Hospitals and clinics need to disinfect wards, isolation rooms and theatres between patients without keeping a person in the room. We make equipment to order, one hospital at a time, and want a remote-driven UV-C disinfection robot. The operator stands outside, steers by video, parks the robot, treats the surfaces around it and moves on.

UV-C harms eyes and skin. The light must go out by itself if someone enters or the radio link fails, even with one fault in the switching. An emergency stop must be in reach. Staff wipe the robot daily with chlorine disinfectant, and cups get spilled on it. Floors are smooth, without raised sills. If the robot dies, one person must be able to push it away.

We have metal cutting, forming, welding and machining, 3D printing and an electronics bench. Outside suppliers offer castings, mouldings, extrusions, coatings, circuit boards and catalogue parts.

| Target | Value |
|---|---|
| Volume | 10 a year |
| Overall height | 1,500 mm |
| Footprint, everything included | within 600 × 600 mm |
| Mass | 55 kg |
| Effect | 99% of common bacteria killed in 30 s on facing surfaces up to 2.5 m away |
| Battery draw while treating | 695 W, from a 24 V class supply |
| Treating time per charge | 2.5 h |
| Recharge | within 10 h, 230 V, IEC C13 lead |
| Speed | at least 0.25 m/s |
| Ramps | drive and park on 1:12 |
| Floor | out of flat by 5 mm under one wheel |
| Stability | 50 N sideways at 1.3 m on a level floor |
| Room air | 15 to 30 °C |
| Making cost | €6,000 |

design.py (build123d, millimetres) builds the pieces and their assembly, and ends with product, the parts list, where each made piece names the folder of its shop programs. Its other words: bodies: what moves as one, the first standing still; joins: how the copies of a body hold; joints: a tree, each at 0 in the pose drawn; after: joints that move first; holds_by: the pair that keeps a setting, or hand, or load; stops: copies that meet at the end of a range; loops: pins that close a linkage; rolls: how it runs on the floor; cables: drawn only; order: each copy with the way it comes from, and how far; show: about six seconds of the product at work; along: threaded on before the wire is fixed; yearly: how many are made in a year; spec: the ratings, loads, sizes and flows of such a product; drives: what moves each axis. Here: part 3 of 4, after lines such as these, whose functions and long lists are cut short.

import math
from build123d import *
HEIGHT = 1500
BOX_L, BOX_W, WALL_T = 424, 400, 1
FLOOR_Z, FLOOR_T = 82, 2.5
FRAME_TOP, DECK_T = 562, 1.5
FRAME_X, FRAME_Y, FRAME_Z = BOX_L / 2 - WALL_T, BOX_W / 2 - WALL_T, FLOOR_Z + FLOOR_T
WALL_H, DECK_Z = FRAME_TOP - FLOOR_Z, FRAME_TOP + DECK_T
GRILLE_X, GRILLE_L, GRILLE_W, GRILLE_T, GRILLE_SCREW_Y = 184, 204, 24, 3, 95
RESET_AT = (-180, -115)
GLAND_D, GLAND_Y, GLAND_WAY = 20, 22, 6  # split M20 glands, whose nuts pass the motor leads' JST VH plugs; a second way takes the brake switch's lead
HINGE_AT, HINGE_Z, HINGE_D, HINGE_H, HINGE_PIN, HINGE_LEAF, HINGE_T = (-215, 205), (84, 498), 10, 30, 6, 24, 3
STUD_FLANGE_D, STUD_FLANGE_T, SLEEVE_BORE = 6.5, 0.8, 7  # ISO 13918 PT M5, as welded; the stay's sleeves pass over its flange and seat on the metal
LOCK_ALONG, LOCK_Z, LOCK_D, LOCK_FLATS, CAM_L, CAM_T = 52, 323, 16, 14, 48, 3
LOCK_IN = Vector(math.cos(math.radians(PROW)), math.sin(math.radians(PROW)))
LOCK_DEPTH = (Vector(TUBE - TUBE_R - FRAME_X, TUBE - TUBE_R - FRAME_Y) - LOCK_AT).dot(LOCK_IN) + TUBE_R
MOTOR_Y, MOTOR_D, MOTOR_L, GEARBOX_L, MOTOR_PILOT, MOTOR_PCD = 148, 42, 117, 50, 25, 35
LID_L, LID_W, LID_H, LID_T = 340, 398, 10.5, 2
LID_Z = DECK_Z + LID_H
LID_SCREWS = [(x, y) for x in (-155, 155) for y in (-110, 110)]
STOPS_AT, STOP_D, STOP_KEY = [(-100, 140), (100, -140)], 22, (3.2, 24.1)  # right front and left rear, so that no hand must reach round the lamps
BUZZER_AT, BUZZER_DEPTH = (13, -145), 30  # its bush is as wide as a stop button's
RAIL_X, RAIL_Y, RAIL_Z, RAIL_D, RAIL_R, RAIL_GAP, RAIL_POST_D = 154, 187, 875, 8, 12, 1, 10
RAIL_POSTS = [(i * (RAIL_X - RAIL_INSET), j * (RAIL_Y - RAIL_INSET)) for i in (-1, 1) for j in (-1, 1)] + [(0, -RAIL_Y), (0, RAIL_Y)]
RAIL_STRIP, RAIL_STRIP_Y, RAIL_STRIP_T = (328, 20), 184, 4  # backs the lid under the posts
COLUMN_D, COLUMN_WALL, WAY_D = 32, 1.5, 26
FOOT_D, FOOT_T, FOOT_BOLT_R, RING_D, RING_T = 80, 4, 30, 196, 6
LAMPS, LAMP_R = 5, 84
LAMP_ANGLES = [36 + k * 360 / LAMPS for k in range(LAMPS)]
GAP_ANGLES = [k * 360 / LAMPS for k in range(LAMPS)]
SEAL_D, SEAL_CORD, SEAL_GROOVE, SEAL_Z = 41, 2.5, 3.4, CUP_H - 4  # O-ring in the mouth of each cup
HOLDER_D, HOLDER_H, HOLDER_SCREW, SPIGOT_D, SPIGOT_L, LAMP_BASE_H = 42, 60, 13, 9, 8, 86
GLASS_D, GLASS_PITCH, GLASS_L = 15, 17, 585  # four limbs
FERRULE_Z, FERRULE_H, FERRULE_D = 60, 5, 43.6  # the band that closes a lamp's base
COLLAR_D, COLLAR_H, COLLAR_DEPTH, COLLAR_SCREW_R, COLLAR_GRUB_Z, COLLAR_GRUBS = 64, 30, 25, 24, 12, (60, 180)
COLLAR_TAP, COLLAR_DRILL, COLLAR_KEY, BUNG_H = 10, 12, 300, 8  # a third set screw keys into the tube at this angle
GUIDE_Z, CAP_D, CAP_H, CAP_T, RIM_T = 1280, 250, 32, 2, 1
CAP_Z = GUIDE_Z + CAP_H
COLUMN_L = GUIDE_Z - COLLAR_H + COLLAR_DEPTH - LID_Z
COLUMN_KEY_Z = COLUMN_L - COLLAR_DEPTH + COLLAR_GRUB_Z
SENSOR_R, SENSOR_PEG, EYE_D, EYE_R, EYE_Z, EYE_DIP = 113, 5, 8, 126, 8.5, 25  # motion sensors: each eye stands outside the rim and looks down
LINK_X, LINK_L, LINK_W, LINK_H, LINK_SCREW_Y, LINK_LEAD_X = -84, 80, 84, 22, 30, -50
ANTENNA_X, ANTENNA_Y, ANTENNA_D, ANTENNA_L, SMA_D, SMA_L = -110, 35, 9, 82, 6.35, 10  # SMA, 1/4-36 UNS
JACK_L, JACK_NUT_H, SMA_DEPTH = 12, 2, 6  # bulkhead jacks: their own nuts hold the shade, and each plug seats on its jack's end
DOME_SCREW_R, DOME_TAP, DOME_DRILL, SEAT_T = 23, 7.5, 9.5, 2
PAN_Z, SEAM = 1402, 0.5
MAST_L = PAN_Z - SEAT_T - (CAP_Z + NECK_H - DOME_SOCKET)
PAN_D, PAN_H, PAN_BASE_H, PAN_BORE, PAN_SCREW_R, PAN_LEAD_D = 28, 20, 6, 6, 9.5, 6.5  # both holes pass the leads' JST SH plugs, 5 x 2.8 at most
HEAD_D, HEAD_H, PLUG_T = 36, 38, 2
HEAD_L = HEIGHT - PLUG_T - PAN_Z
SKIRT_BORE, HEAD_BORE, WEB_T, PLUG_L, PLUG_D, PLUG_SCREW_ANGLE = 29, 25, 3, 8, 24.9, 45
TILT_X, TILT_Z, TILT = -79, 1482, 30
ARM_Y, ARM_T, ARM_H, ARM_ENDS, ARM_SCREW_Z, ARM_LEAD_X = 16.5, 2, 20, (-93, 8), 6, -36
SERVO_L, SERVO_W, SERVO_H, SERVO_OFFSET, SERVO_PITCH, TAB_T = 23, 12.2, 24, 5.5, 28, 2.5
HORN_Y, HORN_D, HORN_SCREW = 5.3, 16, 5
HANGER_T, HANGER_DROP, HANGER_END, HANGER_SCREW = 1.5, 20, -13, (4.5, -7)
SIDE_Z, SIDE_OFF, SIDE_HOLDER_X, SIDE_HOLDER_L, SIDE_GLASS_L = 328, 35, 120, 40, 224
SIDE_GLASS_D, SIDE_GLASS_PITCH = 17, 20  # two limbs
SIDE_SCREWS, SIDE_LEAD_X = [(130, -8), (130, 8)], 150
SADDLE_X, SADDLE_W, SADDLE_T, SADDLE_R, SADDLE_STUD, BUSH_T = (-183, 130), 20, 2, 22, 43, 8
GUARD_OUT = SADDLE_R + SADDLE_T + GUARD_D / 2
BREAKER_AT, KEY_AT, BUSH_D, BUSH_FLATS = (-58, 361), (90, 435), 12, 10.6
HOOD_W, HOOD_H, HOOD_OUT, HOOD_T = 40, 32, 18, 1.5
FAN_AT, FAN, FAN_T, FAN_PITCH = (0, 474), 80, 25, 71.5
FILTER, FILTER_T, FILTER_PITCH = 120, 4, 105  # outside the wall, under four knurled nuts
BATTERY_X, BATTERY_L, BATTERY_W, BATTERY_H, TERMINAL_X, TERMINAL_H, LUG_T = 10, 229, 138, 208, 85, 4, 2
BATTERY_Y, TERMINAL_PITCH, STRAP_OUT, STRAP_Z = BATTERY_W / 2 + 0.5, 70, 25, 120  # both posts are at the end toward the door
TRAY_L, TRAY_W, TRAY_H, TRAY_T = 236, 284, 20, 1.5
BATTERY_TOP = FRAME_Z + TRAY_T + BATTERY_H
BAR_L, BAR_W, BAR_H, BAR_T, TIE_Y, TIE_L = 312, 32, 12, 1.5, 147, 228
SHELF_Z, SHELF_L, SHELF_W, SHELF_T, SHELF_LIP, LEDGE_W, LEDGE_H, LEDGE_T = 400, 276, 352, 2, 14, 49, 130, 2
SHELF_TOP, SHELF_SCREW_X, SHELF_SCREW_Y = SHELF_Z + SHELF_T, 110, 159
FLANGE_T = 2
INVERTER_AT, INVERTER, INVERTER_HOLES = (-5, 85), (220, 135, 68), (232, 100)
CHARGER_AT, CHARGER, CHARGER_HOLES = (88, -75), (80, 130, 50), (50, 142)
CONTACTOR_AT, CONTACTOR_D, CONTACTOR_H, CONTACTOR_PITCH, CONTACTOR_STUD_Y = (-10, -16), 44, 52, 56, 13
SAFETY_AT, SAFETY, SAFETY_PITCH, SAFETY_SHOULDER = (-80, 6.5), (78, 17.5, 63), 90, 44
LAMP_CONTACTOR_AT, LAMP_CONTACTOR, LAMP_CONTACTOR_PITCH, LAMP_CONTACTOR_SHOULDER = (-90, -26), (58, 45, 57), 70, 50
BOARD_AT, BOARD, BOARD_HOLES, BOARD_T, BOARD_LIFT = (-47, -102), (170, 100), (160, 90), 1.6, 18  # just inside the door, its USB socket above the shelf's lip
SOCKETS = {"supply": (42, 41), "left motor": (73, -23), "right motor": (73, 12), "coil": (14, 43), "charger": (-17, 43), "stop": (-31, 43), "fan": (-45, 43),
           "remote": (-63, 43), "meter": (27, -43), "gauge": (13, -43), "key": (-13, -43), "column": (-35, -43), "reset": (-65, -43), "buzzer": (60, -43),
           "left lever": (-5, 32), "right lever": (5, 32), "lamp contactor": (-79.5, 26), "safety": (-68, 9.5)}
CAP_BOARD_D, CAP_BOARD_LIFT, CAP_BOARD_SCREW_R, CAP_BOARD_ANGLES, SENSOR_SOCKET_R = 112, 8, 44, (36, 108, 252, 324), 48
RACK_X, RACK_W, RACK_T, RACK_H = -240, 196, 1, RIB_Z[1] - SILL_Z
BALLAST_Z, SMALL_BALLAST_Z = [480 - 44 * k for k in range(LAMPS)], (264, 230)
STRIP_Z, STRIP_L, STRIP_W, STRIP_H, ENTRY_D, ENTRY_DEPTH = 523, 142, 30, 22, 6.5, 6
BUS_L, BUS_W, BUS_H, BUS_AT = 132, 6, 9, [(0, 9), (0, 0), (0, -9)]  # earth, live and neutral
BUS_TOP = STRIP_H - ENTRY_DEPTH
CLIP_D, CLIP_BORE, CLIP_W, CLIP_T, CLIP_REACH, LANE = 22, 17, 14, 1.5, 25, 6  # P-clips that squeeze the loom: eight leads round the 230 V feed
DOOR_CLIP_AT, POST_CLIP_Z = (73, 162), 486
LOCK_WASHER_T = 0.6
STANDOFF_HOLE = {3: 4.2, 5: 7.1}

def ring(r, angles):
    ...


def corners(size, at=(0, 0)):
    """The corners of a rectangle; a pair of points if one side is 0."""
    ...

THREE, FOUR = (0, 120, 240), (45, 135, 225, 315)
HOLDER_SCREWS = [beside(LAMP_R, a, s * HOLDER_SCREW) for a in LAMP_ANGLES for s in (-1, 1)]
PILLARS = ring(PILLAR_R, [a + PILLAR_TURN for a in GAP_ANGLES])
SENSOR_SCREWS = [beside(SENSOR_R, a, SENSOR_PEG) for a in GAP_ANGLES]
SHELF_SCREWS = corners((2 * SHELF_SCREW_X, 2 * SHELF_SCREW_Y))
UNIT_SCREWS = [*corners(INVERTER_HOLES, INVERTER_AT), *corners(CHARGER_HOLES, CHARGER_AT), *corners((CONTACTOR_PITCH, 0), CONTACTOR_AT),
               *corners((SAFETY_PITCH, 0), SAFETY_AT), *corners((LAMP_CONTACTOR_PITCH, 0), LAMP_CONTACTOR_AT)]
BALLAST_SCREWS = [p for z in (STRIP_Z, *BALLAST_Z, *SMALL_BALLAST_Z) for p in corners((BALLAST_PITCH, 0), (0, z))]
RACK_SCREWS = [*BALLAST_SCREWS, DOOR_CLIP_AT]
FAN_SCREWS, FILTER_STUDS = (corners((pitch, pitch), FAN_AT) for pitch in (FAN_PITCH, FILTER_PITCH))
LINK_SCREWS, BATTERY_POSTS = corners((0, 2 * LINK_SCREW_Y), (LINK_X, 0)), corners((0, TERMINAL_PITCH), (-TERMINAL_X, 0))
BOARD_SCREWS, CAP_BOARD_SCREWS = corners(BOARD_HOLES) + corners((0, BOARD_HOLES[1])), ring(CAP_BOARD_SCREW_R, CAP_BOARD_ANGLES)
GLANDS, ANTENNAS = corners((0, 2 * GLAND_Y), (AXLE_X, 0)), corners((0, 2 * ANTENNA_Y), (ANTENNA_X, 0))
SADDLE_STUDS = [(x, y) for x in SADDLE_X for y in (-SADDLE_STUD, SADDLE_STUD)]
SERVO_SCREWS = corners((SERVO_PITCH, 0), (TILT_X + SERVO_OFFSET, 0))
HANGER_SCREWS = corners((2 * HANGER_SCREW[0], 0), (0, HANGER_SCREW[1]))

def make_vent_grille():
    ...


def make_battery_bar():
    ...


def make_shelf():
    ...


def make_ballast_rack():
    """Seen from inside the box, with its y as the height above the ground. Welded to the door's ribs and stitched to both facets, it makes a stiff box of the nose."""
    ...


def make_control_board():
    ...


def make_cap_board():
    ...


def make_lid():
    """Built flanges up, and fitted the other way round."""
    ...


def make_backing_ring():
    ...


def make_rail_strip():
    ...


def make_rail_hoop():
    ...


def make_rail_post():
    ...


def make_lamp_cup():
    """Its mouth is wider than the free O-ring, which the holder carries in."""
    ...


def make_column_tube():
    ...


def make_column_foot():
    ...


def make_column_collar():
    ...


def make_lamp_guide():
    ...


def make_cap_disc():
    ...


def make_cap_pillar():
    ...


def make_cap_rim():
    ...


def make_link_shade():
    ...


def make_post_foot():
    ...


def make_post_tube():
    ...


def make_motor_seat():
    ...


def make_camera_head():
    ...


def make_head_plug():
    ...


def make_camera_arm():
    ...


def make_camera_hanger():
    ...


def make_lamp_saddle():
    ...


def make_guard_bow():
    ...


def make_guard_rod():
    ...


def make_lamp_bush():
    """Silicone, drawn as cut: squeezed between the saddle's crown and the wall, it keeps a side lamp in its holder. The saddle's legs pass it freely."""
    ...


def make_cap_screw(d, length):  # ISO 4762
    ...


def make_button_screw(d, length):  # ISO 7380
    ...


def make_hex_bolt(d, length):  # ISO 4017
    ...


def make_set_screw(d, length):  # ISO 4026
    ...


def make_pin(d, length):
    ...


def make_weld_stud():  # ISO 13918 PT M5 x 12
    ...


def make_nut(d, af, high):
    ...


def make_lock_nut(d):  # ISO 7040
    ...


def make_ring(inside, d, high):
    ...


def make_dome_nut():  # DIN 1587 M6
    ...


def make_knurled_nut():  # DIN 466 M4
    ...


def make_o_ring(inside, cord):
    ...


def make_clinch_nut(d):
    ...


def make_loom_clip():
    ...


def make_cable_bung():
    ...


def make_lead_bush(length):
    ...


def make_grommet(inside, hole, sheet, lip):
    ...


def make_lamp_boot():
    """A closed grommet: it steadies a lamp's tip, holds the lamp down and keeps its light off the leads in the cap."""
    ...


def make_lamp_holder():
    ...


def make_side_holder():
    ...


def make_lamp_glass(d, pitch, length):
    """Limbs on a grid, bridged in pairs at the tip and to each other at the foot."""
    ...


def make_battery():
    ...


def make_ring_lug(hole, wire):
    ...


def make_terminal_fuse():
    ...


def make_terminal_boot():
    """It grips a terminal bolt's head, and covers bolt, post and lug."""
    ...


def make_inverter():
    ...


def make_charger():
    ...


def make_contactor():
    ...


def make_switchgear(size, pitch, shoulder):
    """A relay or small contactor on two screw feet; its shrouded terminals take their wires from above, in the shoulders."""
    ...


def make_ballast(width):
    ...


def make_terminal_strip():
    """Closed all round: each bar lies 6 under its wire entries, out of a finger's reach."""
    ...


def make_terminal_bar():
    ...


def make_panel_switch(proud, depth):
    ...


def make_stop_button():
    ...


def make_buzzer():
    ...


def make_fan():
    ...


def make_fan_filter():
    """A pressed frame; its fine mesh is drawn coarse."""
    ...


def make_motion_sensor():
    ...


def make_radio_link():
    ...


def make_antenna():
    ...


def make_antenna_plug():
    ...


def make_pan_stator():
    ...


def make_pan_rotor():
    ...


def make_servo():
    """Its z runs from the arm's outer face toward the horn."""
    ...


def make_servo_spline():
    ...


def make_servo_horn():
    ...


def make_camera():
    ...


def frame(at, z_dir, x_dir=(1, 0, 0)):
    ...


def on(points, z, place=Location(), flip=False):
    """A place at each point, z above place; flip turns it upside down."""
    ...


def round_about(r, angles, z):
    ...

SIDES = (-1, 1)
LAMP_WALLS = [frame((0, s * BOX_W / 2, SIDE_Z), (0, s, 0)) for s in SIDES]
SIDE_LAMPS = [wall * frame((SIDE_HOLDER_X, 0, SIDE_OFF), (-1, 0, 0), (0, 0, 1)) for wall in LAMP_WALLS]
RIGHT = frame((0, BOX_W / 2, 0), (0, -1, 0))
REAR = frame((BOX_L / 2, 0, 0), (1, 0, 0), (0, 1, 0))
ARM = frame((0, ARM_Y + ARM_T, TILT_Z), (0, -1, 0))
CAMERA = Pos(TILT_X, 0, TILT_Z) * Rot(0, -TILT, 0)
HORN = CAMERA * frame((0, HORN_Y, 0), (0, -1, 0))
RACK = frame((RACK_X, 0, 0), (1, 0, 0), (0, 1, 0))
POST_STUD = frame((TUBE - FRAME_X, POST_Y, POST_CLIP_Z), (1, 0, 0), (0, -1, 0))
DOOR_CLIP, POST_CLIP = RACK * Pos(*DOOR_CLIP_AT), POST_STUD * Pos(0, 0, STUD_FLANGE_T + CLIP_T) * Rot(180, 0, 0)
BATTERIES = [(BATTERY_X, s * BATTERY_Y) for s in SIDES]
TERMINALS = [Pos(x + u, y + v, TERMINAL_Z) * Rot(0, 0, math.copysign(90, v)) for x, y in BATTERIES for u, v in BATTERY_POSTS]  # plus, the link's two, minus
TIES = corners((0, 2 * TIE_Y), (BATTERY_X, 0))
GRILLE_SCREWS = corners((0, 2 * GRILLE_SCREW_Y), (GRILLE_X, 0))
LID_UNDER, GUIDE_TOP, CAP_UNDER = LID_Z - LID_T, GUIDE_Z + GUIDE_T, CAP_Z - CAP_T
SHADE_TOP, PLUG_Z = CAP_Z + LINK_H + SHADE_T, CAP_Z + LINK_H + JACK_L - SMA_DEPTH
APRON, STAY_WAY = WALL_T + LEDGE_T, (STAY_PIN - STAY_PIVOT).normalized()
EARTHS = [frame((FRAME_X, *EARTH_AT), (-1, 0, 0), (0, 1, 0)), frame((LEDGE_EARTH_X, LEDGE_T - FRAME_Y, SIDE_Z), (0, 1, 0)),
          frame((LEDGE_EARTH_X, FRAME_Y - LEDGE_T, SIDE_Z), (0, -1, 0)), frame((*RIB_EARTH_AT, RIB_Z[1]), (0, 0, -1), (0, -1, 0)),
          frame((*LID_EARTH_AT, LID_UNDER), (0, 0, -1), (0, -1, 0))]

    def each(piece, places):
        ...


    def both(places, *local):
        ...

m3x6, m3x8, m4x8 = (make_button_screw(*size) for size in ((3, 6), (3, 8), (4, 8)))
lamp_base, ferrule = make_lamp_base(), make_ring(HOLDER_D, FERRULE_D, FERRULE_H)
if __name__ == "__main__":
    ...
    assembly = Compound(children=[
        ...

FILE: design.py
        REAR * Pos(*KEY_AT) * make_panel_switch(4, 32),  # Key switch-1
        Pos(*RESET_AT, DECK_Z) * make_panel_switch(13, 24),  # Reset button-1
        *each(make_nut(BUSH_D, 18, 6), on([BREAKER_AT], HOOD_T, REAR) + on([KEY_AT], -WALL_T, REAR, True) + on([RESET_AT], FRAME_TOP, flip=True)),  # Switch nut
        *each(make_ring(4.3, 8, LOCK_WASHER_T), EARTHS),  # Earth washer
        *each(make_ring_lug(4, 3), both(EARTHS, Pos(0, 0, LOCK_WASHER_T))),  # Earth lug
        *each(make_nut(4, 7, 3.2), both(EARTHS, Pos(0, 0, LOCK_WASHER_T + LUG_T))),  # Earth nut
        *each(make_stop_button(), on(STOPS_AT, LID_Z)),  # Stop button
        *each(make_nut(STOP_D, 27, 6), on(STOPS_AT, LID_UNDER - 6)),  # Stop button nut
        Pos(*BUZZER_AT, LID_Z) * make_buzzer(),  # Buzzer-1
        Pos(*BUZZER_AT, LID_UNDER - 6) * make_nut(STOP_D, 27, 6),  # Buzzer nut-1
        RIGHT * Pos(*FAN_AT, WALL_T) * make_fan(),  # Fan-1
        *each(make_button_screw(4, 10), on(FAN_SCREWS, 0, RIGHT, True)),  # Fan screw
        *each(make_pin(4, 12), on(FILTER_STUDS, WALL_T, RIGHT, True)),  # Filter stud
        RIGHT * Pos(*FAN_AT) * Rot(180, 0, 0) * make_fan_filter(),  # Fan filter-1
        *each(make_knurled_nut(), on(FILTER_STUDS, -FILTER_T, RIGHT, True)),  # Filter nut
        Pos(GRILLE_X, 0, DECK_Z) * make_vent_grille(),  # Vent grille-1
        *each(m3x8, on(GRILLE_SCREWS, DECK_Z + GRILLE_T)),  # Grille screw
        *each(make_side_holder(), LAMP_WALLS),  # Side lamp holder
        *each(make_button_screw(4, 12), both(LAMP_WALLS, *on(SIDE_SCREWS, -APRON, flip=True))),  # Side holder screw
        *each(lamp_base, SIDE_LAMPS),  # Side lamp base
        *each(ferrule, both(SIDE_LAMPS, Pos(0, 0, FERRULE_Z))),  # Side lamp ferrule
        *each(make_lamp_glass(SIDE_GLASS_D, (0, SIDE_GLASS_PITCH), SIDE_GLASS_L), both(SIDE_LAMPS, Pos(0, 0, LAMP_BASE_H))),  # Side lamp tube
        *each(make_lamp_bush(), both(LAMP_WALLS, frame((SADDLE_X[0] - BUSH_T / 2, 0, SIDE_OFF), (1, 0, 0), (0, 1, 0)))),  # Lamp bush
        *each(make_lamp_saddle(), both(LAMP_WALLS, *[Pos(x, 0) for x in SADDLE_X])),  # Lamp saddle
        *each(make_guard_bow(), LAMP_WALLS),  # Guard bow
        *each(make_guard_rod(), both(LAMP_WALLS, *[frame((SADDLE_X[0] - SADDLE_W / 2, s * GUARD_OUT, SIDE_OFF), (1, 0, 0), (0, 1, 0)) for s in SIDES])),  # Guard rod
        *each(make_ring(6.4, 10, LOCK_WASHER_T), both(LAMP_WALLS, *on(SADDLE_STUDS, SADDLE_T))),  # Saddle washer
        *each(make_dome_nut(), both(LAMP_WALLS, *on(SADDLE_STUDS, SADDLE_T + LOCK_WASHER_T))),  # Saddle nut
        *each(make_battery(), on(BATTERIES, FRAME_Z + TRAY_T)),  # Battery
        *each(make_pin(6, -TIE_L), on(TIES, FLOOR_Z - 4 + TIE_L)),  # Tie rod
        Pos(BATTERY_X, 0, BATTERY_TOP) * make_battery_bar(),  # Battery bar-1
        *each(make_ring(6.4, 12, 1.6), on(TIES, BATTERY_TOP + BAR_T)),  # Tie washer
        *each(make_lock_nut(6), on(TIES, BATTERY_TOP + BAR_T + 1.6)),  # Tie nut
        *each(make_ring_lug(8, 7), TERMINALS[1:]),  # Battery lug
        TERMINALS[0] * make_terminal_fuse(),  # Battery fuse-1
        *each(make_ring(8.4, 13, LOCK_WASHER_T), both(TERMINALS, Pos(0, 0, LUG_T))),  # Terminal washer
        *each(make_hex_bolt(8, 12), both(TERMINALS, Pos(0, 0, LUG_T + LOCK_WASHER_T))),  # Terminal bolt
        *each(make_terminal_boot(), both(TERMINALS, Pos(0, 0, -TERMINAL_H))),  # Terminal boot
        Pos(0, 0, SHELF_Z) * make_shelf(),  # Shelf-1
        *each(make_clinch_nut(4), on(UNIT_SCREWS, SHELF_Z, flip=True)),  # Shelf nut
        *each(make_ring(3, STANDOFF_HOLE[3], BOARD_LIFT), on(BOARD_SCREWS, SHELF_Z, Pos(*BOARD_AT))),  # Board standoff
        Pos(*INVERTER_AT, SHELF_TOP) * make_inverter(),  # Inverter-1
        Pos(*CHARGER_AT, SHELF_TOP) * make_charger(),  # Charger-1
        Pos(*CONTACTOR_AT, SHELF_TOP) * make_contactor(),  # Contactor-1

        Pos(*SAFETY_AT, SHELF_TOP) * make_switchgear(SAFETY, SAFETY_PITCH, SAFETY_SHOULDER),  # Safety relay-1
        Pos(*LAMP_CONTACTOR_AT, SHELF_TOP) * make_switchgear(LAMP_CONTACTOR, LAMP_CONTACTOR_PITCH, LAMP_CONTACTOR_SHOULDER),  # Lamp contactor-1
        *each(m4x8, on(UNIT_SCREWS, SHELF_TOP + FLANGE_T)),  # Unit screw
        Pos(*BOARD_AT, SHELF_Z + BOARD_LIFT) * make_control_board(),  # Control board-1
        *each(m3x6, on(BOARD_SCREWS, SHELF_Z + BOARD_LIFT + BOARD_T, Pos(*BOARD_AT))),  # Board screw
        *each(make_button_screw(5, 8), on(SHELF_SCREWS, SHELF_TOP)),  # Shelf screw
        Pos(0, 0, LID_Z) * Rot(180, 0, 0) * make_lid(),  # Lid-1
        *each(make_lamp_cup(), round_about(LAMP_R, LAMP_ANGLES, LID_Z)),  # Lamp cup
        *each(make_rail_post(), on(RAIL_POSTS, LID_Z)),  # Rail post
        Pos(0, 0, RAIL_Z) * make_rail_hoop(),  # Rail hoop-1
        *each(make_rail_strip(), [Rot(0, 0, a) * Pos(0, RAIL_STRIP_Y, LID_UNDER - RAIL_STRIP_T) for a in (180, 0)]),  # Rail strip
        *each(make_button_screw(5, 16), on(RAIL_POSTS, LID_UNDER - RAIL_STRIP_T, flip=True)),  # Rail screw
        Pos(0, 0, LID_UNDER - RING_T) * make_backing_ring(),  # Backing ring-1
        Pos(0, 0, LID_Z) * make_column_tube(),  # Column tube-1
        Pos(0, 0, LID_Z) * make_column_foot(),  # Column foot-1
        *each(make_cap_screw(6, 12), round_about(FOOT_BOLT_R, GAP_ANGLES, LID_Z + FOOT_T)),  # Foot screw
        Pos(0, 0, LID_UNDER - RING_T) * make_grommet(12, WAY_D, RING_T + LID_T, 1.4),  # Column grommet-1
        *each(make_lamp_holder(), round_about(LAMP_R, LAMP_ANGLES, LID_Z)),  # Lamp holder
        *each(make_o_ring(SEAL_D, SEAL_CORD), round_about(LAMP_R, LAMP_ANGLES, LID_Z + SEAL_Z)),  # Cup seal
        *each(make_button_screw(4, 16), on(HOLDER_SCREWS, LID_UNDER - RING_T, flip=True)),  # Holder screw
        *each(lamp_base, round_about(LAMP_R, LAMP_ANGLES, LID_Z + HOLDER_H)),  # Column lamp base
        *each(ferrule, round_about(LAMP_R, LAMP_ANGLES, LID_Z + HOLDER_H + FERRULE_Z)),  # Column lamp ferrule
        *each(make_lamp_glass(GLASS_D, (GLASS_PITCH, GLASS_PITCH), GLASS_L), round_about(LAMP_R, LAMP_ANGLES, LID_Z + HOLDER_H + LAMP_BASE_H)),  # Column lamp tube
        RACK * Pos(0, 0, -RACK_T) * make_ballast_rack(),  # Ballast rack-1
        *each(make_clinch_nut(4), on(RACK_SCREWS, -RACK_T, RACK, True)),  # Rack nut
        *each(make_ballast(38), [RACK * Pos(0, z) for z in BALLAST_Z]),  # Column ballast
        *each(make_ballast(30), [RACK * Pos(0, z) for z in SMALL_BALLAST_Z]),  # Side ballast
        RACK * Pos(0, STRIP_Z) * make_terminal_strip(),  # Terminal strip-1
        *each(make_terminal_bar(), on(BUS_AT, BUS_TOP - BUS_H, RACK * Pos(0, STRIP_Z))),  # Terminal bar
        *each(make_button_screw(4, 6), on(BALLAST_SCREWS, FLANGE_T, RACK) + on([DOOR_CLIP_AT], CLIP_T, RACK)),  # Ballast screw
        *each(make_loom_clip(), [DOOR_CLIP, POST_CLIP]),  # Loom clip
        POST_STUD * make_weld_stud(),  # Clip stud-1
        POST_STUD * Pos(0, 0, STUD_FLANGE_T + CLIP_T) * make_lock_nut(5),  # Clip nut-1
        *each(make_button_screw(5, 10), on(LID_SCREWS, LID_Z)),  # Lid screw
        Pos(0, 0, LID_Z + COLUMN_L - BUNG_H) * make_cable_bung(),  # Cable bung-1
        Pos(0, 0, GUIDE_Z - COLLAR_H) * make_column_collar(),  # Column collar-1
        *each(make_set_screw(5, 16), both(round_about(COLUMN_D / 2 + 16, COLLAR_GRUBS, LID_Z + COLUMN_KEY_Z), Rot(0, 90, 0))),  # Collar set screw
        *each(make_set_screw(5, 16), both(round_about(COLUMN_D / 2 - COLUMN_WALL + 16, [COLLAR_KEY], LID_Z + COLUMN_KEY_Z), Rot(0, 90, 0))),  # Collar key screw
        Pos(0, 0, GUIDE_Z) * make_lamp_guide(),  # Lamp guide-1
        *each(make_lamp_boot(), round_about(LAMP_R, LAMP_ANGLES, GUIDE_Z)),  # Lamp grommet
        *each(make_button_screw(4, 10), round_about(COLLAR_SCREW_R, THREE, GUIDE_TOP)),  # Guide screw
        *each(make_motion_sensor(), round_about(SENSOR_R, GAP_ANGLES, GUIDE_TOP)),  # Motion sensor
        *each(make_button_screw(3, 10), on(SENSOR_SCREWS, GUIDE_Z, flip=True)),  # Sensor screw
        *each(make_ring(3, STANDOFF_HOLE[3], CAP_BOARD_LIFT), on(CAP_BOARD_SCREWS, GUIDE_Z)),  # Cap board standoff
        Pos(0, 0, GUIDE_Z + CAP_BOARD_LIFT) * make_cap_board(),  # Cap board-1
        *each(m3x6, on(CAP_BOARD_SCREWS, GUIDE_Z + CAP_BOARD_LIFT + BOARD_T)),  # Cap board screw
        Pos(0, 0, CAP_UNDER) * make_cap_disc(),  # Cap disc-1
        Pos(0, 0, GUIDE_Z) * make_cap_rim(),  # Cap rim-1
        *each(make_cap_pillar(), on(PILLARS, GUIDE_TOP)),  # Cap pillar
        *each(m4x8, on(PILLARS, GUIDE_Z, flip=True)),  # Pillar screw
        Pos(0, 0, CAP_Z) * make_radio_link(),  # Radio link-1
        *each(m3x8, on(LINK_SCREWS, CAP_UNDER, flip=True)),  # Link screw
        Pos(0, 0, SHADE_TOP) * make_link_shade(),  # Link shade-1
        *each(make_nut(SMA_D, 8, JACK_NUT_H), on(ANTENNAS, SHADE_TOP)),  # Jack nut
        *each(make_antenna_plug(), on(ANTENNAS, PLUG_Z)),  # Antenna plug
        *each(make_antenna(), on(ANTENNAS, PLUG_Z)),  # Antenna
        Pos(0, 0, CAP_Z) * make_post_foot(),  # Post foot-1
        Pos(0, 0, PAN_Z - SEAT_T - MAST_L) * make_post_tube(),  # Post tube-1
        Pos(0, 0, PAN_Z - SEAT_T) * make_motor_seat(),  # Motor seat-1
        *each(m4x8, on(ring(DOME_SCREW_R, THREE), CAP_UNDER, flip=True)),  # Post screw
        Pos(0, 0, PAN_Z) * make_pan_stator(),  # Pan stator-1
        Pos(0, 0, PAN_Z) * make_pan_rotor(),  # Pan rotor-1
        *each(make_cap_screw(2.5, 6), on(ring(PAN_SCREW_R, FOUR), PAN_Z - SEAT_T, flip=True) + on(ring(PAN_SCREW_R, FOUR), PAN_Z + PAN_H + WEB_T)),  # Pan screw
        Pos(0, 0, PAN_Z) * make_camera_head(),  # Camera head-1
        Pos(0, 0, HEIGHT - PLUG_T) * make_head_plug(),  # Head plug-1
        *each(make_set_screw(3, 5), both(round_about(PLUG_D / 2 + 5, [PLUG_SCREW_ANGLE], PAN_Z + HEAD_L - PLUG_L / 2), Rot(0, 90, 0))),  # Plug screw
        ARM * make_camera_arm(),  # Camera arm-1
        *each(m3x6, on(corners((0, 2 * ARM_SCREW_Z)), 0, ARM, True)),  # Arm screw
        *each(make_lead_bush(2), [*on([(0, 0)], PAN_Z - SEAT_T, flip=True), Pos(0, 0, PAN_Z + PAN_H + WEB_T), ARM * Pos(ARM_LEAD_X, 0, ARM_T)]),  # Lead bush
        Pos(-HEAD_D / 2, 0, TILT_Z) * Rot(0, -90, 0) * make_lead_bush(6),  # Head bush-1
        ARM * make_servo(),  # Tilt servo-1
        *each(make_cap_screw(2, 5), on(SERVO_SCREWS, -TAB_T, ARM, True)),  # Servo screw
        HORN * make_servo_spline(),  # Servo spline-1
        HORN * make_servo_horn(),  # Servo horn-1
        HORN * make_cap_screw(2, 5),  # Horn screw-1
        CAMERA * make_camera_hanger(),  # Camera hanger-1
        CAMERA * make_camera(),  # Camera-1
        *each(make_cap_screw(2, 4), on(corners((2 * HORN_SCREW, 0)), HANGER_T, HORN)),  # Hanger screw
        *each(make_cap_screw(2, 6), on(HANGER_SCREWS, HANGER_T - HANGER_DROP, CAMERA)),  # Camera screw
    ])


# ================================================================ the product
def one(*names):
    return [f"{name}-1" for name in names]


def many(name, last, first=1):
    return [f"{name}-{k}" for k in range(first, last + 1)]


def sided(side, **counts):
    """The copies of one side (0 left, 1 right), by how many of each piece a side has."""
    return [c for name, n in counts.items() for c in many(name.replace("_", " "), n * (side + 1), n * side + 1)]


def made(name, material="stainless steel 304", finish="stainless steel"):
    return {name: {"folder": name.lower().replace(" ", "_"), "material": material, "finish": finish}}


def unit(name, finish, grams, threads=(), **more):
    return {"bought": name, "finish": finish, "grams": grams, **({"threads": list(threads)} if threads else {}), **more}


def thread(d, pitch, z0, z1, points=((0, 0),), male=False):
    return [{"male": male, "d": d, "pitch": pitch, "from": [x, y, z0], "to": [x, y, z1]} for x, y in points]


def joined(how, copies, *others):
    return [[a, b, how] for a in copies for b in others]


def paired(how, these, those):
    return [[a, b, how] for a, b in zip(these, those)]


def put(copies, way=(0, 0, 1), travel=60, **more):
    return {"put": [copies] if isinstance(copies, str) else copies, "from": list(way), "travel": travel, **more}


def lead_in(copies, *moves):
    return {"put": [copies] if isinstance(copies, str) else copies, "path": [list(m) for m in moves]}


def first(*copies):
    return {"put": list(copies)}


def group(name, *steps):
    return {"group": name, "steps": list(steps)}


def cable(d, colour, *route):
    """A cable along straight runs with rounded corners. A body's name in the route puts the points after it on that body."""
    body, points = "chassis", []
    for item in route:
        body, points = (item, points) if isinstance(item, str) else (body, [*points, (body, Vector(item))])
    ways = [(b - a).normalized() for (_, a), (_, b) in zip(points, points[1:])]
    through = [(*points[0], ways[0])]
    for (body, p), a, b in zip(points[1:], ways, ways[1:]):
        back = 3.2 * d * math.tan(math.radians(a.get_angle(b)) / 2)
        through += [(body, p - a * back, a), (body, p + b * back, b)] if back > 0.01 else [(body, p, a)]
    through.append((*points[-1], ways[-1]))
    return {"d": d, "finish": f"{colour} plastic", "through": [[body, [round(v, 2) for v in p], [round(v, 4) for v in way]] for body, p, way in through]}


def from_board(socket, level, pin=0):
    """The first two points of a lead that rises from a socket of the control board."""
    x, y = BOARD_AT[0] + SOCKETS[socket][0] + pin, BOARD_AT[1] + SOCKETS[socket][1]
    return (x, y, SHELF_Z + BOARD_LIFT + BOARD_T), (x, y, level)


def placed(place, *point):
    return (place * Pos(*point)).position


ALU, BLACK, ALLOY, DARK = "aluminium 6061-T6", "black plastic", "aluminium", "blackened steel"
GEARMOTOR = "brushed DC gear motor 42 mm, 24 V 30 W, 49:1, 61 rpm, 3.3 N m, with power-off brake 0.06 N m, 24 V 5 W, and release lever with a sealed micro switch 30 V 2 A"
CASTER = "swivel castor 50 mm with foot brake, polyurethane, 40 kg, 69 high, plate holes 56 x 30"
COLUMN_LAMP, SIDE_LAMP = "UV-C double twin-tube lamp 254 nm 100 W, ozone-free", "UV-C twin-tube lamp 254 nm 30 W, ozone-free"
PAN_MOTOR = "hollow-shaft gimbal motor 28 mm 24 V 3 W, 0.03 N m, with encoder and driver"
STRIP, ANTENNA = "finger-safe push-in terminal strip 3 x 12 ways, 400 V 16 A", "rod antenna 2.4 GHz, SMA"
SERVO, CAM_LOCK = "micro servo MG90S 5 V 2 W, metal gears", "cam lock 16 mm, 14 across flats, quarter turn"
STANDARD = {  # nuts, studs and standoffs that are clinched into stainless sheet are of the hardened grade made for it
    "CLINCH M6": ["Floor nut"], "CLINCH M5": ["Ledge nut"], "CLINCH M4": ["Shelf nut", "Rack nut"], "CLINCH M3": ["Panel nut"],
    "STUD M6x12": ["Saddle stud"], "STUD M4x12": ["Filter stud"], "STUD M4x10": ["Earth stud"], f"ROD M6x{TIE_L}": ["Tie rod"],
    "STANDOFF M5x10": ["Lid standoff"], f"STANDOFF M3x{BOARD_LIFT}": ["Board standoff"], "STANDOFF M3x8": ["Cap board standoff"],
    "ISO4026 M5x6": ["Axle set screw"], "ISO4026 M5x16": ["Collar set screw", "Collar key screw"], "ISO4026 M3x5": ["Plug screw"],
    "ISO4762 M2x4": ["Hanger screw"], "ISO4762 M2x6": ["Camera screw"], "ISO4762 M2x5": ["Servo screw", "Horn screw"], "ISO4762 M2.5x6": ["Pan screw"], "ISO4762 M4x55": ["Motor screw"],
    "ISO4762 M6x12": ["Foot screw"], "ISO4762 M6x16": ["Block screw"], "ISO4762 M8x70": ["Beam bolt"], "ISO10642 M6x20": ["Caster bolt"], "ISO4017 M8x12": ["Terminal bolt"],
    "ISO7380 M3x6": ["Board screw", "Cap board screw", "Arm screw"], "ISO7380 M3x8": ["Link screw"], "ISO7380 M3x10": ["Sensor screw"],
    "ISO7380 M4x12": ["Side holder screw"], "ISO7380 M4x8": ["Post screw", "Unit screw", "Pillar screw"], "ISO7380 M4x6": ["Ballast screw"],
    "ISO7380 M4x10": ["Guide screw", "Fan screw", "Cam screw"], "ISO7380 M4x16": ["Holder screw"], "ISO7380 M5x8": ["Shelf screw"],
    "ISO7380 M5x10": ["Lid screw"], "ISO7380 M5x16": ["Rail screw"], "ISO7089 M6": ["Tie washer"], "ISO7089 M8": ["Beam washer"],
    "ISO4032 M4": ["Earth nut"], "DIN466 M4": ["Filter nut"], "ISO7040 M5": ["Stay nut", "Clip nut"], "ISO7040 M6": ["Tie nut", "Caster nut"], "ISO7040 M8": ["Beam nut"],
    "ISO4035 M12x1": ["Switch nut"], "DIN1587 M6": ["Saddle nut"], "DIN137 M8": ["Stay spring washer"],
}
STAINLESS = ["Floor", "Wheel pad", "Frame post", "Long rail", "Cross rail", "Shelf ledge", "Battery tray", "Battery bar", "Left wall", "Right wall",
             "Rear wall", "Deck", "Door", "Door rib", "Switch hood", "Bearing cover", "Axle", "Axle spacer", "Lamp saddle", "Guard bow", "Guard rod", "Lid",
             "Lamp cup", "Rail post", "Rail hoop", "Backing ring", "Column tube", "Column foot", "Cap disc", "Cap rim", "Link shade", "Post foot",
             "Post tube", "Motor seat", "Camera arm", "Camera hanger", "Bearing spacer", "Cap pillar", "Door stay", "Rail strip",
             "Ballast rack", "Drip tray", "Drain pipe", "Door jamb", "Caster beam", "Beam boss", "Beam bracket"]
PIECES = {
    **{k: v for name in STAINLESS for k, v in made(name).items()},
    **{k: v for name in ("Bearing block", "Wheel hub", "Hub cap", "Column collar", "Camera head", "Head plug") for k, v in made(name, ALU, ALLOY).items()},
    **{k: v for name in ("Shelf", "Lamp guide") for k, v in made(name, "aluminium 5052-H32", ALLOY).items()},
    **made("Vent grille", "aluminium 5052-H32", "black paint"), **made("Lamp bush", "silicone", "black rubber"),
    **made("Control board", "FR4", "green plastic"), **made("Cap board", "FR4", "green plastic"),
    **{name: {"bought": size, "finish": "stainless steel"} for size, names in STANDARD.items() for name in names},
    **{f"Bearing {side} ring": {"bought": "BEARING 6001"} for side in ("outer", "inner")},
    "Cup seal": {"bought": f"ORING {SEAL_D}x{SEAL_CORD}", "finish": "black rubber", "material": "silicone"},
    "Cable gland": unit("split cable gland M20x1.5 for a 6 mm and a 2.2 mm lead with their plugs", BLACK, 10, thread(GLAND_D, 1.5, 0, -8, male=True)),
    "Hub screw": {"bought": "ISO4762 M5x12", "finish": DARK},
    "Fitting screw": {"bought": "ISO7380 M3x6", "finish": DARK},
    "Grille screw": {"bought": "ISO7380 M3x8", "finish": DARK},
    "Wheel key": unit("parallel key DIN 6885 A 4 x 4 x 16", "steel", 2),
    "Gearmotor": unit(GEARMOTOR, DARK, 890, thread(4, 0.7, 0, -8, ring(MOTOR_PCD / 2, FOUR))),
    "Gearmotor shaft": unit(GEARMOTOR, "steel", 16),
    "Brake lever": unit(GEARMOTOR, DARK, 11),
    "Brake switch": unit(GEARMOTOR, BLACK, 3),
    "Tyre": unit("solid rubber tyre band 96 x 82 x 36, non-marking", "black rubber", 80, material="rubber"),
    "Caster plate": unit(CASTER, "zinc steel", 80),
    "Caster fork": unit(CASTER, "black paint", 110),
    "Caster wheel": unit(CASTER, "#b5302a plastic", 45),
    "Beam bush": unit("flanged plain bearing 12 x 14 x 15, self-lubricating", "dark grey plastic", 1.2, material="acetal (POM)"),
    "Beam sleeve": unit("ground axle sleeve 8.2 x 12 x 50", "stainless steel", 24, material="stainless steel 304"),
    "Hinge pin": unit("weld-on lift-off hinge 10 x 60, pin half", "stainless steel", 36, material="stainless steel 304"),
    "Hinge socket": unit("weld-on lift-off hinge 10 x 60, socket half", "stainless steel", 30, material="stainless steel 304"),
    "Lock body": unit(CAM_LOCK, "chrome", 25, thread(LOCK_D, 1, 0, -20, male=True)),
    "Lock barrel": unit(CAM_LOCK, "chrome", 15, thread(4, 0.7, -LOCK_DEPTH - CAM_T, 8 - LOCK_DEPTH)),
    "Lock nut": unit("panel nut M16x1", "zinc steel", 5, thread(LOCK_D, 1, 0, 4)),
    "Lock cam": unit("straight cam 48 x 3 mm, square 7", "zinc steel", 22),
    "Cam washer": unit("large washer DIN 522 4.3 x 15 x 1.5", "stainless steel", 1.9),
    "Gland nut": unit("gland lock nut M20x1.5", "nickel", 6, thread(GLAND_D, 1.5, 0, 4)),
    "Column grommet": unit("slit rubber grommet 12 in 26", "black rubber", 4, material="rubber"),
    "Lead bush": unit("flanged silicone bush 6 x 8 x 2", "black rubber", 0.12, material="silicone"),
    "Head bush": unit("flanged silicone bush 6 x 8 x 6", "black rubber", 0.24, material="silicone"),
    "Earth washer": unit("toothed lock washer DIN 6798 A M4", "steel", 0.15),
    "Saddle washer": unit("serrated lock washer M6, 10 x 0.6", "stainless steel", 0.2),
    "Terminal washer": unit("serrated lock washer M8, 13 x 0.6", "stainless steel", 0.35),
    **{name: unit("weld stud ISO 13918 PT M5 x 12", "stainless steel", 1.8, thread(5, 0.8, 1, 12, male=True), material="stainless steel 304")
       for name in ("Stay stud", "Clip stud")},
    "Stay shim": unit("PTFE washer 8.4 x 16 x 0.3", "white plastic", 0.1, material="PTFE"),
    "Loom clip": unit(f"rubber-lined P-clip {CLIP_BORE} mm", "stainless steel", 12),
    "Lid gasket": unit("self-adhesive hollow EPDM seal strip 8 x 10, cut to length", "black rubber", 45, material="rubber EPDM"),
    "Door seal": unit("self-adhesive hollow EPDM seal strip 8 x 5, cut to length", "black rubber", 9, material="rubber EPDM"),
    "Terminal boot": unit("push-on battery terminal boot M8", "black rubber", 4, material="rubber"),
    "Jack nut": unit("SMA bulkhead nut 1/4-36", "nickel", 0.4, thread(SMA_D, 0.706, 0, JACK_NUT_H)),
    "Stay sleeve": unit("spacer sleeve 7 x 8 x 3", "stainless steel", 0.28),
    "Stay washer": unit("large washer ISO 7093 M5", "stainless steel", 1.4),
    "Cable bung": unit("slit rubber bung for a 29 bore and cables of 6 and 4 mm", "black rubber", 6, material="rubber"),
    "Hub washer": unit("serrated lock washer M5, 9 x 0.6", DARK, 0.19),
    "Lamp grommet": unit("closed silicone grommet 39 in 44", "white plastic", 13, material="silicone"),
    "Hour meter": unit("lamp hour meter 24 V 0.3 W, panel mount", BLACK, 35),
    "Mains inlet": unit("mains inlet IEC 60320 C14 with switch, filter and 4 A fuse, 230 V", BLACK, 70),
    "Charge gauge": unit("LED bar display 24 V 0.2 W, panel mount", BLACK, 10),
    "Main breaker": unit("toggle circuit breaker 40 A 80 V DC", BLACK, 70, thread(BUSH_D, 1, 0, 9, male=True)),
    "Key switch": unit("key switch 12 mm, 24 V 2 A", BLACK, 20, thread(BUSH_D, 1, 0, -12, male=True)),
    "Reset button": unit("sealed push button switch 12 mm, 24 V 2 A", "stainless steel", 12, thread(BUSH_D, 1, 0, -12, male=True)),
    "Stop button": unit("sealed emergency stop switch 22 mm, latching, 1 NC, 24 V 5 A", "red plastic", 50, thread(STOP_D, 1.5, 0, -14, male=True)),
    "Buzzer": unit("sealed panel buzzer 22 mm, 24 V 1 W, 85 dB at 1 m", BLACK, 25, thread(STOP_D, 1.5, 0, -14, male=True)),
    **{name: unit("panel nut M22x1.5", BLACK, 3, thread(STOP_D, 1.5, 0, 6)) for name in ("Stop button nut", "Buzzer nut")},
    "Earth lug": unit("ring terminal M4, 1.5 mm2", "brass", 1, material="copper"),
    "Battery lug": unit("insulated ring terminal M8, 10 mm2", "copper", 8, material="copper"),
    "Battery fuse": unit("battery terminal fuse 50 A 58 V", "red plastic", 45),
    "Fan": unit("fan 80 x 25, 24 V 2 W, with M4 inserts", BLACK, 85, thread(4, 0.7, 0, 12, corners((FAN_PITCH, FAN_PITCH)))),
    "Fan filter": unit("washable stainless mesh dust filter 120 mm", "stainless steel", 45),
    "Battery": unit("LiFePO4 battery 12.8 V 80 Ah with front terminals, strap handles, protection board and thermistor", "dark grey plastic", 8400,
                    thread(8, 1.25, BATTERY_H + TERMINAL_H, BATTERY_H + TERMINAL_H - 13, BATTERY_POSTS)),
    "Inverter": unit("sine inverter 24 V to 230 V 1000 W, with fan, remote switch input, output status contact, overload and earth-fault cut-out", "#2b5d9b paint", 2200),
    "Charger": unit("LiFePO4 charger 230 V to 29.2 V 10 A, with a fused output and a drive inhibit contact", "black paint", 750),
    "Contactor": unit("DC contactor 100 A, coil 24 V 4 W", BLACK, 200),
    "Safety relay": unit("two-channel safety relay 20 to 30 V DC 2 W, latching, with monitored start, feedback loop and cross-fault detection, 2 force-guided outputs",
                         "yellow plastic", 110),
    "Lamp contactor": unit("finger-safe mini contactor 400 V 9 A with mirror contact, coil 24 V DC 1.8 W", "grey plastic", 225),
    "Column ballast": unit("electronic ballast 230 V for one 100 W lamp", "white paint", 190),
    "Side ballast": unit("electronic ballast 230 V for one 30 W lamp", "white paint", 110),
    "Terminal strip": unit(STRIP, "grey plastic", 70),
    "Terminal bar": unit(STRIP, "brass", 33, material="brass C360"),
    "Lamp holder": unit("four-pin lamp holder 600 V 2 A, ceramic insert", BLACK, 75, thread(4, 0.7, 0, 10, corners((0, 2 * HOLDER_SCREW)))),
    "Side lamp holder": unit("four-pin angle lamp holder 600 V 2 A, ceramic insert, plug-in lead", BLACK, 70, thread(4, 0.7, 0, 10, SIDE_SCREWS)),
    "Column lamp base": unit(COLUMN_LAMP, "#0c0c12 plastic", 70),
    "Column lamp ferrule": unit(COLUMN_LAMP, ALLOY, 1.5),
    "Column lamp tube": unit(COLUMN_LAMP, "#c9f7ff plastic", 194, material="glass"),
    "Side lamp base": unit(SIDE_LAMP, "#0c0c12 plastic", 70),
    "Side lamp ferrule": unit(SIDE_LAMP, ALLOY, 1.5),
    "Side lamp tube": unit(SIDE_LAMP, "#c9f7ff plastic", 55, material="glass"),
    "Motion sensor": unit("PIR motion sensor 5 V, 5 m, 100 degrees, two solid-state contacts 30 V 0.1 A that open on motion or loss of power", "white plastic", 5,
                          thread(3, 0.5, 0, 8, [(0, SENSOR_PEG)])),
    "Radio link": unit("radio control and video link 2.4 GHz, 5 V 3 W, with two fail-safe contacts and a momentary contact", ALLOY, 110,
                       thread(3, 0.5, 0, 7, LINK_SCREWS) + thread(SMA_D, 0.706, LINK_H, LINK_H + JACK_L, ANTENNAS, True)),
    "Antenna plug": unit(ANTENNA, "nickel", 4, thread(SMA_D, 0.706, 0, SMA_DEPTH), material="brass C360"),
    "Antenna": unit(ANTENNA, "white plastic", 5),
    "Pan stator": unit(PAN_MOTOR, DARK, 25, thread(2.5, 0.45, 0, 5, ring(PAN_SCREW_R, FOUR))),
    "Pan rotor": unit(PAN_MOTOR, DARK, 20, thread(2.5, 0.45, PAN_H, PAN_H - 4.5, ring(PAN_SCREW_R, FOUR))),
    "Tilt servo": unit(SERVO, BLACK, 12),
    "Servo spline": unit(SERVO, "brass", 1, thread(2, 0.4, -1, -7)),
    "Servo horn": unit("round horn 16 mm, 20 splines", ALLOY, 1.5, thread(2, 0.4, 0, -3, corners((2 * HORN_SCREW, 0)))),
    "Camera": unit("wide-angle video camera 5 V 1 W", BLACK, 40, thread(2, 0.4, -HANGER_DROP, -HANGER_DROP - 6, HANGER_SCREWS)),
}

WHEEL_PARTS = dict(Tyre=1, Wheel_hub=1, Hub_cap=1, Hub_washer=1, Hub_screw=1, Wheel_key=1,
                   Axle=1, Axle_spacer=2, Axle_set_screw=2, Bearing_inner_ring=2, Gearmotor_shaft=1)
HANDS = ("left", "right")
BALLASTS = many("Column ballast", LAMPS) + many("Side ballast", 2)
RACK_NUTS, BALLAST_FIXINGS = (many(name, len(RACK_SCREWS)) for name in ("Rack nut", "Ballast screw"))
SHELF_NUTS, UNIT_FIXINGS = (many(name, len(UNIT_SCREWS)) for name in ("Shelf nut", "Unit screw"))
BODIES = {
    "chassis": ["Floor-1"],
    **{f"{hand} wheel": sided(k, **WHEEL_PARTS) for k, hand in enumerate(HANDS)},
    "beam": one("Caster beam", "Beam boss") + many("Beam bush", 2) + many("Caster plate", 2) + many("Caster bolt", 8) + many("Caster nut", 8),
    **{f"{hand} fork": sided(k, Caster_fork=1) for k, hand in enumerate(HANDS)},
    **{f"{hand} caster": sided(k, Caster_wheel=1) for k, hand in enumerate(HANDS)},
    **{f"{hand} lever": sided(k, Brake_lever=1) for k, hand in enumerate(HANDS)},
    "head": one("Camera head", "Head plug", "Pan rotor", "Camera arm", "Tilt servo") + many("Pan screw", 8, 5) + many("Arm screw", 2) + many("Servo screw", 2)
            + many("Lead bush", 3, 2) + one("Head bush", "Plug screw"),
    "camera": one("Camera", "Camera hanger", "Servo spline", "Servo horn", "Horn screw") + many("Hanger screw", 2) + many("Camera screw", 2),
    "door": one("Door", "Door seal", "Lock body", "Lock nut") + many("Door rib", 2) + many("Hinge socket", 2)
            + [f"Stay {part}-2" for part in ("stud", "sleeve", "shim", "washer", "nut")] + [f"Earth {part}-4" for part in ("stud", "washer", "lug", "nut")]
            + one("Ballast rack", "Terminal strip", "Loom clip") + many("Terminal bar", 3) + BALLASTS + RACK_NUTS + BALLAST_FIXINGS,
    "stay": one("Door stay"),
    "lock": one("Lock barrel", "Lock cam", "Cam washer", "Cam screw"),
}

# TIG: fillets round the tube ends, stitches along sheet, and outside corner seams that are dressed and polished. The studs of stay and clip are stud welded.
# The drip tray, its pipe, the door's jamb and the lamp cups are welded tight all round.
# The bearings need no join: the cover holds the outer rings, and the hub screw the inner ones, through their spacers.
POSTS = many("Frame post", 4)
JOINS = [
    *joined("weld", many("Wheel pad", 2) + POSTS + many("Long rail", 2) + many("Cross rail", 2) + one("Battery tray", "Beam bracket"), "Floor-1"),
    ["Beam boss-1", "Caster beam-1", "weld"], *joined("press", many("Beam bush", 2), "Beam boss-1"),
    *[j for k in range(2) for j in joined("weld", [f"Long rail-{k + 1}", f"Long rail-{k + 3}", f"Shelf ledge-{k + 1}"], POSTS[k], POSTS[k + 2])],
    *[j for k in range(2) for j in joined("weld", [f"Cross rail-{k + 1}", f"Cross rail-{k + 3}"], POSTS[2 * k], POSTS[2 * k + 1])],
    *joined("weld", one("Left wall"), POSTS[0], POSTS[2], "Floor-1", "Long rail-3"),
    *joined("weld", one("Right wall"), POSTS[1], POSTS[3], "Floor-1", "Long rail-4"),
    *joined("weld", one("Rear wall"), POSTS[2], POSTS[3], "Floor-1", "Cross rail-4"),
    *joined("weld", one("Deck"), *many("Long rail", 4, 3), *many("Cross rail", 4, 3), "Door jamb-1"),
    *joined("weld", one("Drip tray"), "Cross rail-4", *many("Long rail", 4, 3)), *joined("weld", one("Drain pipe"), "Drip tray-1", "Floor-1"),
    *joined("weld", one("Ballast rack"), "Door-1", *many("Door rib", 2)), ["Clip stud-1", POSTS[1], "weld"],
    *joined("weld", many("Hinge pin", 2), "Right wall-1"), *joined("weld", many("Hinge socket", 2) + many("Door rib", 2), "Door-1"),
    *joined("weld", many("Lamp cup", LAMPS), "Lid-1"), *joined("weld", many("Rail post", 6), "Rail hoop-1"),
    *joined("weld", one("Column tube"), "Column foot-1"), *joined("weld", one("Cap rim") + many("Cap pillar", LAMPS), "Cap disc-1"),
    *joined("weld", one("Post foot", "Motor seat"), "Post tube-1"),
    *[j for k in range(2) for j in joined("weld", sided(k, Guard_bow=1, Guard_rod=2), *sided(k, Lamp_saddle=2))],
    *joined("press", many("Floor nut", 2), "Floor-1"), *paired("press", many("Ledge nut", 4), many("Shelf ledge", 2) * 2),
    *joined("press", many("Panel nut", 6) + one("Earth stud"), "Rear wall-1"), *joined("press", many("Panel nut", 8, 7) + many("Lid standoff", 4), "Deck-1"),
    *[j for k in range(2) for j in joined("press", sided(k, Saddle_stud=4) + [f"Earth stud-{k + 2}"], f"Shelf ledge-{k + 1}")],
    *paired("press", many("Earth stud", 5, 4), ["Door rib-2", "Lid-1"]), *paired("weld", many("Stay stud", 2), one("Cross rail", "Door rib")),
    *joined("press", SHELF_NUTS + many("Board standoff", 6), "Shelf-1"), *joined("press", RACK_NUTS, "Ballast rack-1"),
    *joined("press", many("Filter stud", 4), "Right wall-1"), *joined("press", many("Cap board standoff", 4), "Lamp guide-1"),
    ["Cable bung-1", "Column tube-1", "press"], ["Lid gasket-1", "Deck-1", "glue"], ["Door seal-1", "Door-1", "glue"],
    *paired("press", many("Terminal boot", 4), many("Terminal bolt", 4)),
    *joined("snap", one("Column grommet"), "Backing ring-1"), *joined("snap", many("Lamp grommet", LAMPS), "Lamp guide-1"),
    # a lamp's pins plug into the spring contacts of its holder, and pull out by hand
    *paired("press", many("Column lamp base", LAMPS), many("Lamp holder", LAMPS)), *paired("press", many("Side lamp base", 2), many("Side lamp holder", 2)),
    *paired("press", many("Lamp bush", 2), many("Side lamp tube", 2)), *paired("glue", many("Tyre", 2), many("Wheel hub", 2)),
    *paired("glue", many("Column lamp tube", LAMPS) + many("Side lamp tube", 2), many("Column lamp base", LAMPS) + many("Side lamp base", 2)),  # as sold
    *paired("crimp", many("Column lamp ferrule", LAMPS) + many("Side lamp ferrule", 2), many("Column lamp base", LAMPS) + many("Side lamp base", 2)),  # as sold
    *joined("press", many("Terminal bar", 3), "Terminal strip-1"), *paired("glue", many("Antenna", 2), many("Antenna plug", 2)),  # as sold
    ["Servo horn-1", "Servo spline-1", "press"],  # 20 splines, and the horn screw
    *paired("press", many("Lead bush", 3) + one("Head bush"), one("Motor seat", "Camera head", "Camera arm", "Camera head")),
    # medium threadlocker on what turns or shakes
    *[j for k in range(2) for j in joined("glue", sided(k, Axle_set_screw=2, Hub_screw=1), f"Axle-{k + 1}") + joined("glue", sided(k, Motor_screw=4), f"Gearmotor-{k + 1}")
      + joined("glue", sided(k, Block_screw=4), f"Wheel pad-{k + 1}")],
    *joined("glue", many("Foot screw", LAMPS), "Backing ring-1"), *paired("glue", many("Rail screw", 6), many("Rail post", 6)),
    *joined("glue", many("Collar set screw", 2) + one("Collar key screw"), "Column collar-1"), ["Horn screw-1", "Servo spline-1", "glue"],
    ["Cam screw-1", "Lock barrel-1", "glue"],
]

BELOW, FRONT, BEHIND, LEFT, FAR = (0, 0, -1), (-1, 0, 0), (1, 0, 0), (0, -1, 0), (0, 1, 0)
OUT_AT_FRONT, OUT_AT_TOP = (-520, 0, 0), (0, 0, 560)
PAST_SHELF = [(130, 0, 0), (0, 0, 100)]
UP_THE_RAMP = [(-90, 0, 20.5), OUT_AT_FRONT]


def drive_steps(k):
    out, inward = (LEFT, FAR) if k == 0 else (FAR, LEFT)
    ring_pair = lambda n: [f"Bearing outer ring-{2 * k + n}", f"Bearing inner ring-{2 * k + n}"]
    return [
        group(f"{HANDS[k]} tyre", first(*sided(k, Wheel_hub=1)), put(sided(k, Tyre=1), out)),
        group(f"{HANDS[k]} drive", first(*sided(k, Bearing_block=1)), put(ring_pair(1), out), put(sided(k, Axle=1), inward, 100),
              put([f"Axle spacer-{2 * k + 1}", f"Bearing spacer-{k + 1}"], out), put(ring_pair(2), out), put(sided(k, Bearing_cover=1), out),
              put(sided(k, Gearmotor=1, Gearmotor_shaft=1, Brake_lever=1, Brake_switch=1), inward),
              put(sided(k, Motor_screw=4), out, 100), put(sided(k, Axle_set_screw=2), BELOW),
              put(f"Axle spacer-{2 * k + 2}", out), put(sided(k, Wheel_key=1)), put(f"@{HANDS[k]} tyre", out), put(sided(k, Hub_cap=1), out),
              put(sided(k, Hub_washer=1), out), put(sided(k, Hub_screw=1), out)),
        put(f"@{HANDS[k]} drive", BELOW, 120), put(sided(k, Block_screw=4), BELOW, 100),
    ]

def caster_steps(k):
    return [put(sided(k, Caster_plate=1, Caster_fork=1, Caster_wheel=1), BELOW, 120),
            *[lead_in(nut, (0, 100 * side, 0), (0, 0, -100)) for nut, side in zip(sided(k, Caster_nut=4), SIDES * 2)], put(sided(k, Caster_bolt=4))]


def earth_steps(k, *moves):
    return [lead_in(f"Earth {part}-{k}", *moves) for part in ("washer", "lug", "nut")]


def ledge_steps(k):
    out, inward = (LEFT, FAR) if k == 0 else (FAR, LEFT)
    return [group(f"{HANDS[k]} ledge", first(f"Shelf ledge-{k + 1}"), put([f"Ledge nut-{k + 1}", f"Ledge nut-{k + 3}"], BELOW, 160),
                  put(sided(k, Saddle_stud=4), inward), put(f"Earth stud-{k + 2}", out)), put(f"@{HANDS[k]} ledge", out)]


def side_lamp_steps(k):
    out, inward = (LEFT, FAR) if k == 0 else (FAR, LEFT)
    return [
        put(sided(k, Side_lamp_holder=1), out), lead_in(sided(k, Side_holder_screw=2), Vector(inward) * 60, OUT_AT_FRONT),
        lead_in(sided(k, Side_lamp_base=1, Side_lamp_ferrule=1, Side_lamp_tube=1), (-15, 0, 0), Vector(out) * 80), put(sided(k, Lamp_bush=1), FRONT, 100),
        group(f"{HANDS[k]} guard", first(*sided(k, Lamp_saddle=2)), put(sided(k, Guard_bow=1, Guard_rod=2), out, 100)),
        put(f"@{HANDS[k]} guard", out, 100), put(sided(k, Saddle_washer=4), out, 80), put(sided(k, Saddle_nut=4), out, 80),
    ]


ORDER = [
    # the welded box
    first("Floor-1"), put(many("Floor nut", 2) + many("Wheel pad", 2) + one("Beam bracket"), BELOW), put("Battery tray-1"), put(POSTS),
    put(many("Long rail", 2), travel=500), put(many("Cross rail", 2), travel=500), put("Stay stud-1", travel=500), *ledge_steps(0), *ledge_steps(1),
    lead_in("Clip stud-1", (20, 0, 0), (0, 0, 100)), put("Drain pipe-1", travel=500),
    put(many("Long rail", 4, 3)), put(many("Cross rail", 4, 3)), put("Drip tray-1"), put("Left wall-1", LEFT),
    group("right wall", first("Right wall-1"), put(many("Filter stud", 4), LEFT)), put("@right wall", FAR), put(many("Hinge pin", 2), FAR),
    group("rear wall", first("Rear wall-1"), put(many("Panel nut", 6), FRONT), put("Earth stud-1", BEHIND)), put("@rear wall", BEHIND),
    group("deck", first("Deck-1"), put("Door jamb-1", BELOW), put(many("Panel nut", 8, 7) + many("Lid standoff", 4), BELOW)), put("@deck"),
    lead_in(many("Cable gland", 2), (0, 0, 60), OUT_AT_FRONT), put(many("Gland nut", 2), BELOW),
    # wheels
    *drive_steps(0), *drive_steps(1),
    group("beam", first("Caster beam-1"), put("Beam boss-1", BELOW), put("Beam bush-1", FRONT), put("Beam bush-2", BEHIND), put("Beam sleeve-1", FRONT, 80),
          *caster_steps(0), *caster_steps(1)),
    put("@beam", BELOW, 120), put("Beam washer-1", FRONT, 100), put("Beam bolt-1", FRONT, 160),
    *[lead_in(copy, (30, 0, 0), (0, 0, -100)) for copy in ("Beam washer-2", "Beam nut-1")],
    # what is fitted to the walls
    put(one("Hour meter", "Mains inlet", "Charge gauge", "Key switch"), BEHIND), put(many("Fitting screw", 6), BEHIND),
    put(["Main breaker-1", "Switch nut-2"], FRONT, 520), *earth_steps(1, OUT_AT_FRONT),
    *earth_steps(2, (0, 60, 0), OUT_AT_FRONT), *earth_steps(3, (0, -60, 0), OUT_AT_FRONT),
    put("Switch hood-1", BEHIND), put("Switch nut-1", BEHIND),
    put(one("Reset button", "Vent grille")), lead_in("Switch nut-3", (0, 0, -50), OUT_AT_FRONT), put(many("Grille screw", 2)),
    lead_in("Fan-1", (0, -80, 0), OUT_AT_TOP), put(many("Fan screw", 4), FAR), put("Fan filter-1", FAR), put(many("Filter nut", 4), FAR),
    *side_lamp_steps(0), *side_lamp_steps(1),
    # batteries and shelf, through the doorway; both batteries pass left of the stay's stud
    lead_in("Battery-2", (0, -2 * BATTERY_Y, 0), *UP_THE_RAMP), lead_in("Battery-1", *UP_THE_RAMP),
    put(many("Tie rod", 2), travel=520), put("Battery bar-1", travel=320),
    put(many("Tie washer", 2), travel=320), put(many("Tie nut", 2), travel=320), put(many("Battery lug", 3) + one("Battery fuse"), travel=320),
    put(many("Terminal washer", 4), travel=320), put(many("Terminal bolt", 4), travel=320), put(many("Terminal boot", 4), travel=320),
    group("shelf", first("Shelf-1"), put(SHELF_NUTS + many("Board standoff", 6), BELOW),
          put(one("Inverter", "Charger", "Contactor", "Safety relay", "Lamp contactor", "Control board"), travel=100), put(UNIT_FIXINGS + many("Board screw", 6), travel=100)),
    lead_in("@shelf", (0, 0, 1), OUT_AT_FRONT), put(many("Shelf screw", 4), travel=200),
    # the door, hung half open
    group("rack", first("Ballast rack-1"), put(RACK_NUTS, FRONT)),
    group("door", first("Door-1"), put(many("Door rib", 2), BEHIND), lead_in("Earth stud-4", (0, 0, 15), (100, 0, 0)), put("@rack", BEHIND),
          put(many("Hinge socket", 2), FRONT), put("Stay stud-2", BEHIND), *earth_steps(4, (0, 0, -15), (100, 0, 0)),
          put(BALLASTS + one("Loom clip"), BEHIND), put(one("Terminal strip") + many("Terminal bar", 3), BEHIND), put(BALLAST_FIXINGS, BEHIND),
          put(one("Lock body", "Lock barrel"), -LOCK_IN), put("Lock nut-1", LOCK_IN, 80), put("Door seal-1")),
    {**lead_in("@door", (0, 0, 19), (-120, 0, 0)), "turn": {"at": [*HINGE_AT, LOCK_Z], "axis": [0, 0, -1], "angle": 45}},
    *[lead_in(copy, LOCK_IN * 25, (0, 80, 0), (0, 0, 190), *PAST_SHELF) for copy in one("Lock cam", "Cam washer", "Cam screw")],
    *[lead_in(copies, (0, 0, 14), (12, 50, 0), (0, 0, 407), *PAST_SHELF)
      for copies in (many("Stay sleeve", 2), many("Stay shim", 2), "Door stay-1", "Stay spring washer-1", many("Stay washer", 2), many("Stay nut", 2))],
    *[lead_in(copy, (30, 0, 0), (60, -50, 0), (0, 0, 120)) for copy in ("Loom clip-2", "Clip nut-1")], put("Lid gasket-1"),
    # the top, built on the bench
    group("rail", first("Rail hoop-1"), put(many("Rail post", 6), BELOW)),
    group("column", first("Column tube-1"), put("Column foot-1", BELOW)),
    group("guide", first("Lamp guide-1"), put(many("Cap board standoff", 4), BELOW), put(many("Lamp grommet", LAMPS) + many("Motion sensor", LAMPS)),
          put(many("Sensor screw", LAMPS), BELOW)),
    *[group(f"holder {k}", first(f"Lamp holder-{k}"), put(f"Cup seal-{k}")) for k in range(1, LAMPS + 1)],  # the O-ring is in its groove before the holder enters the cup
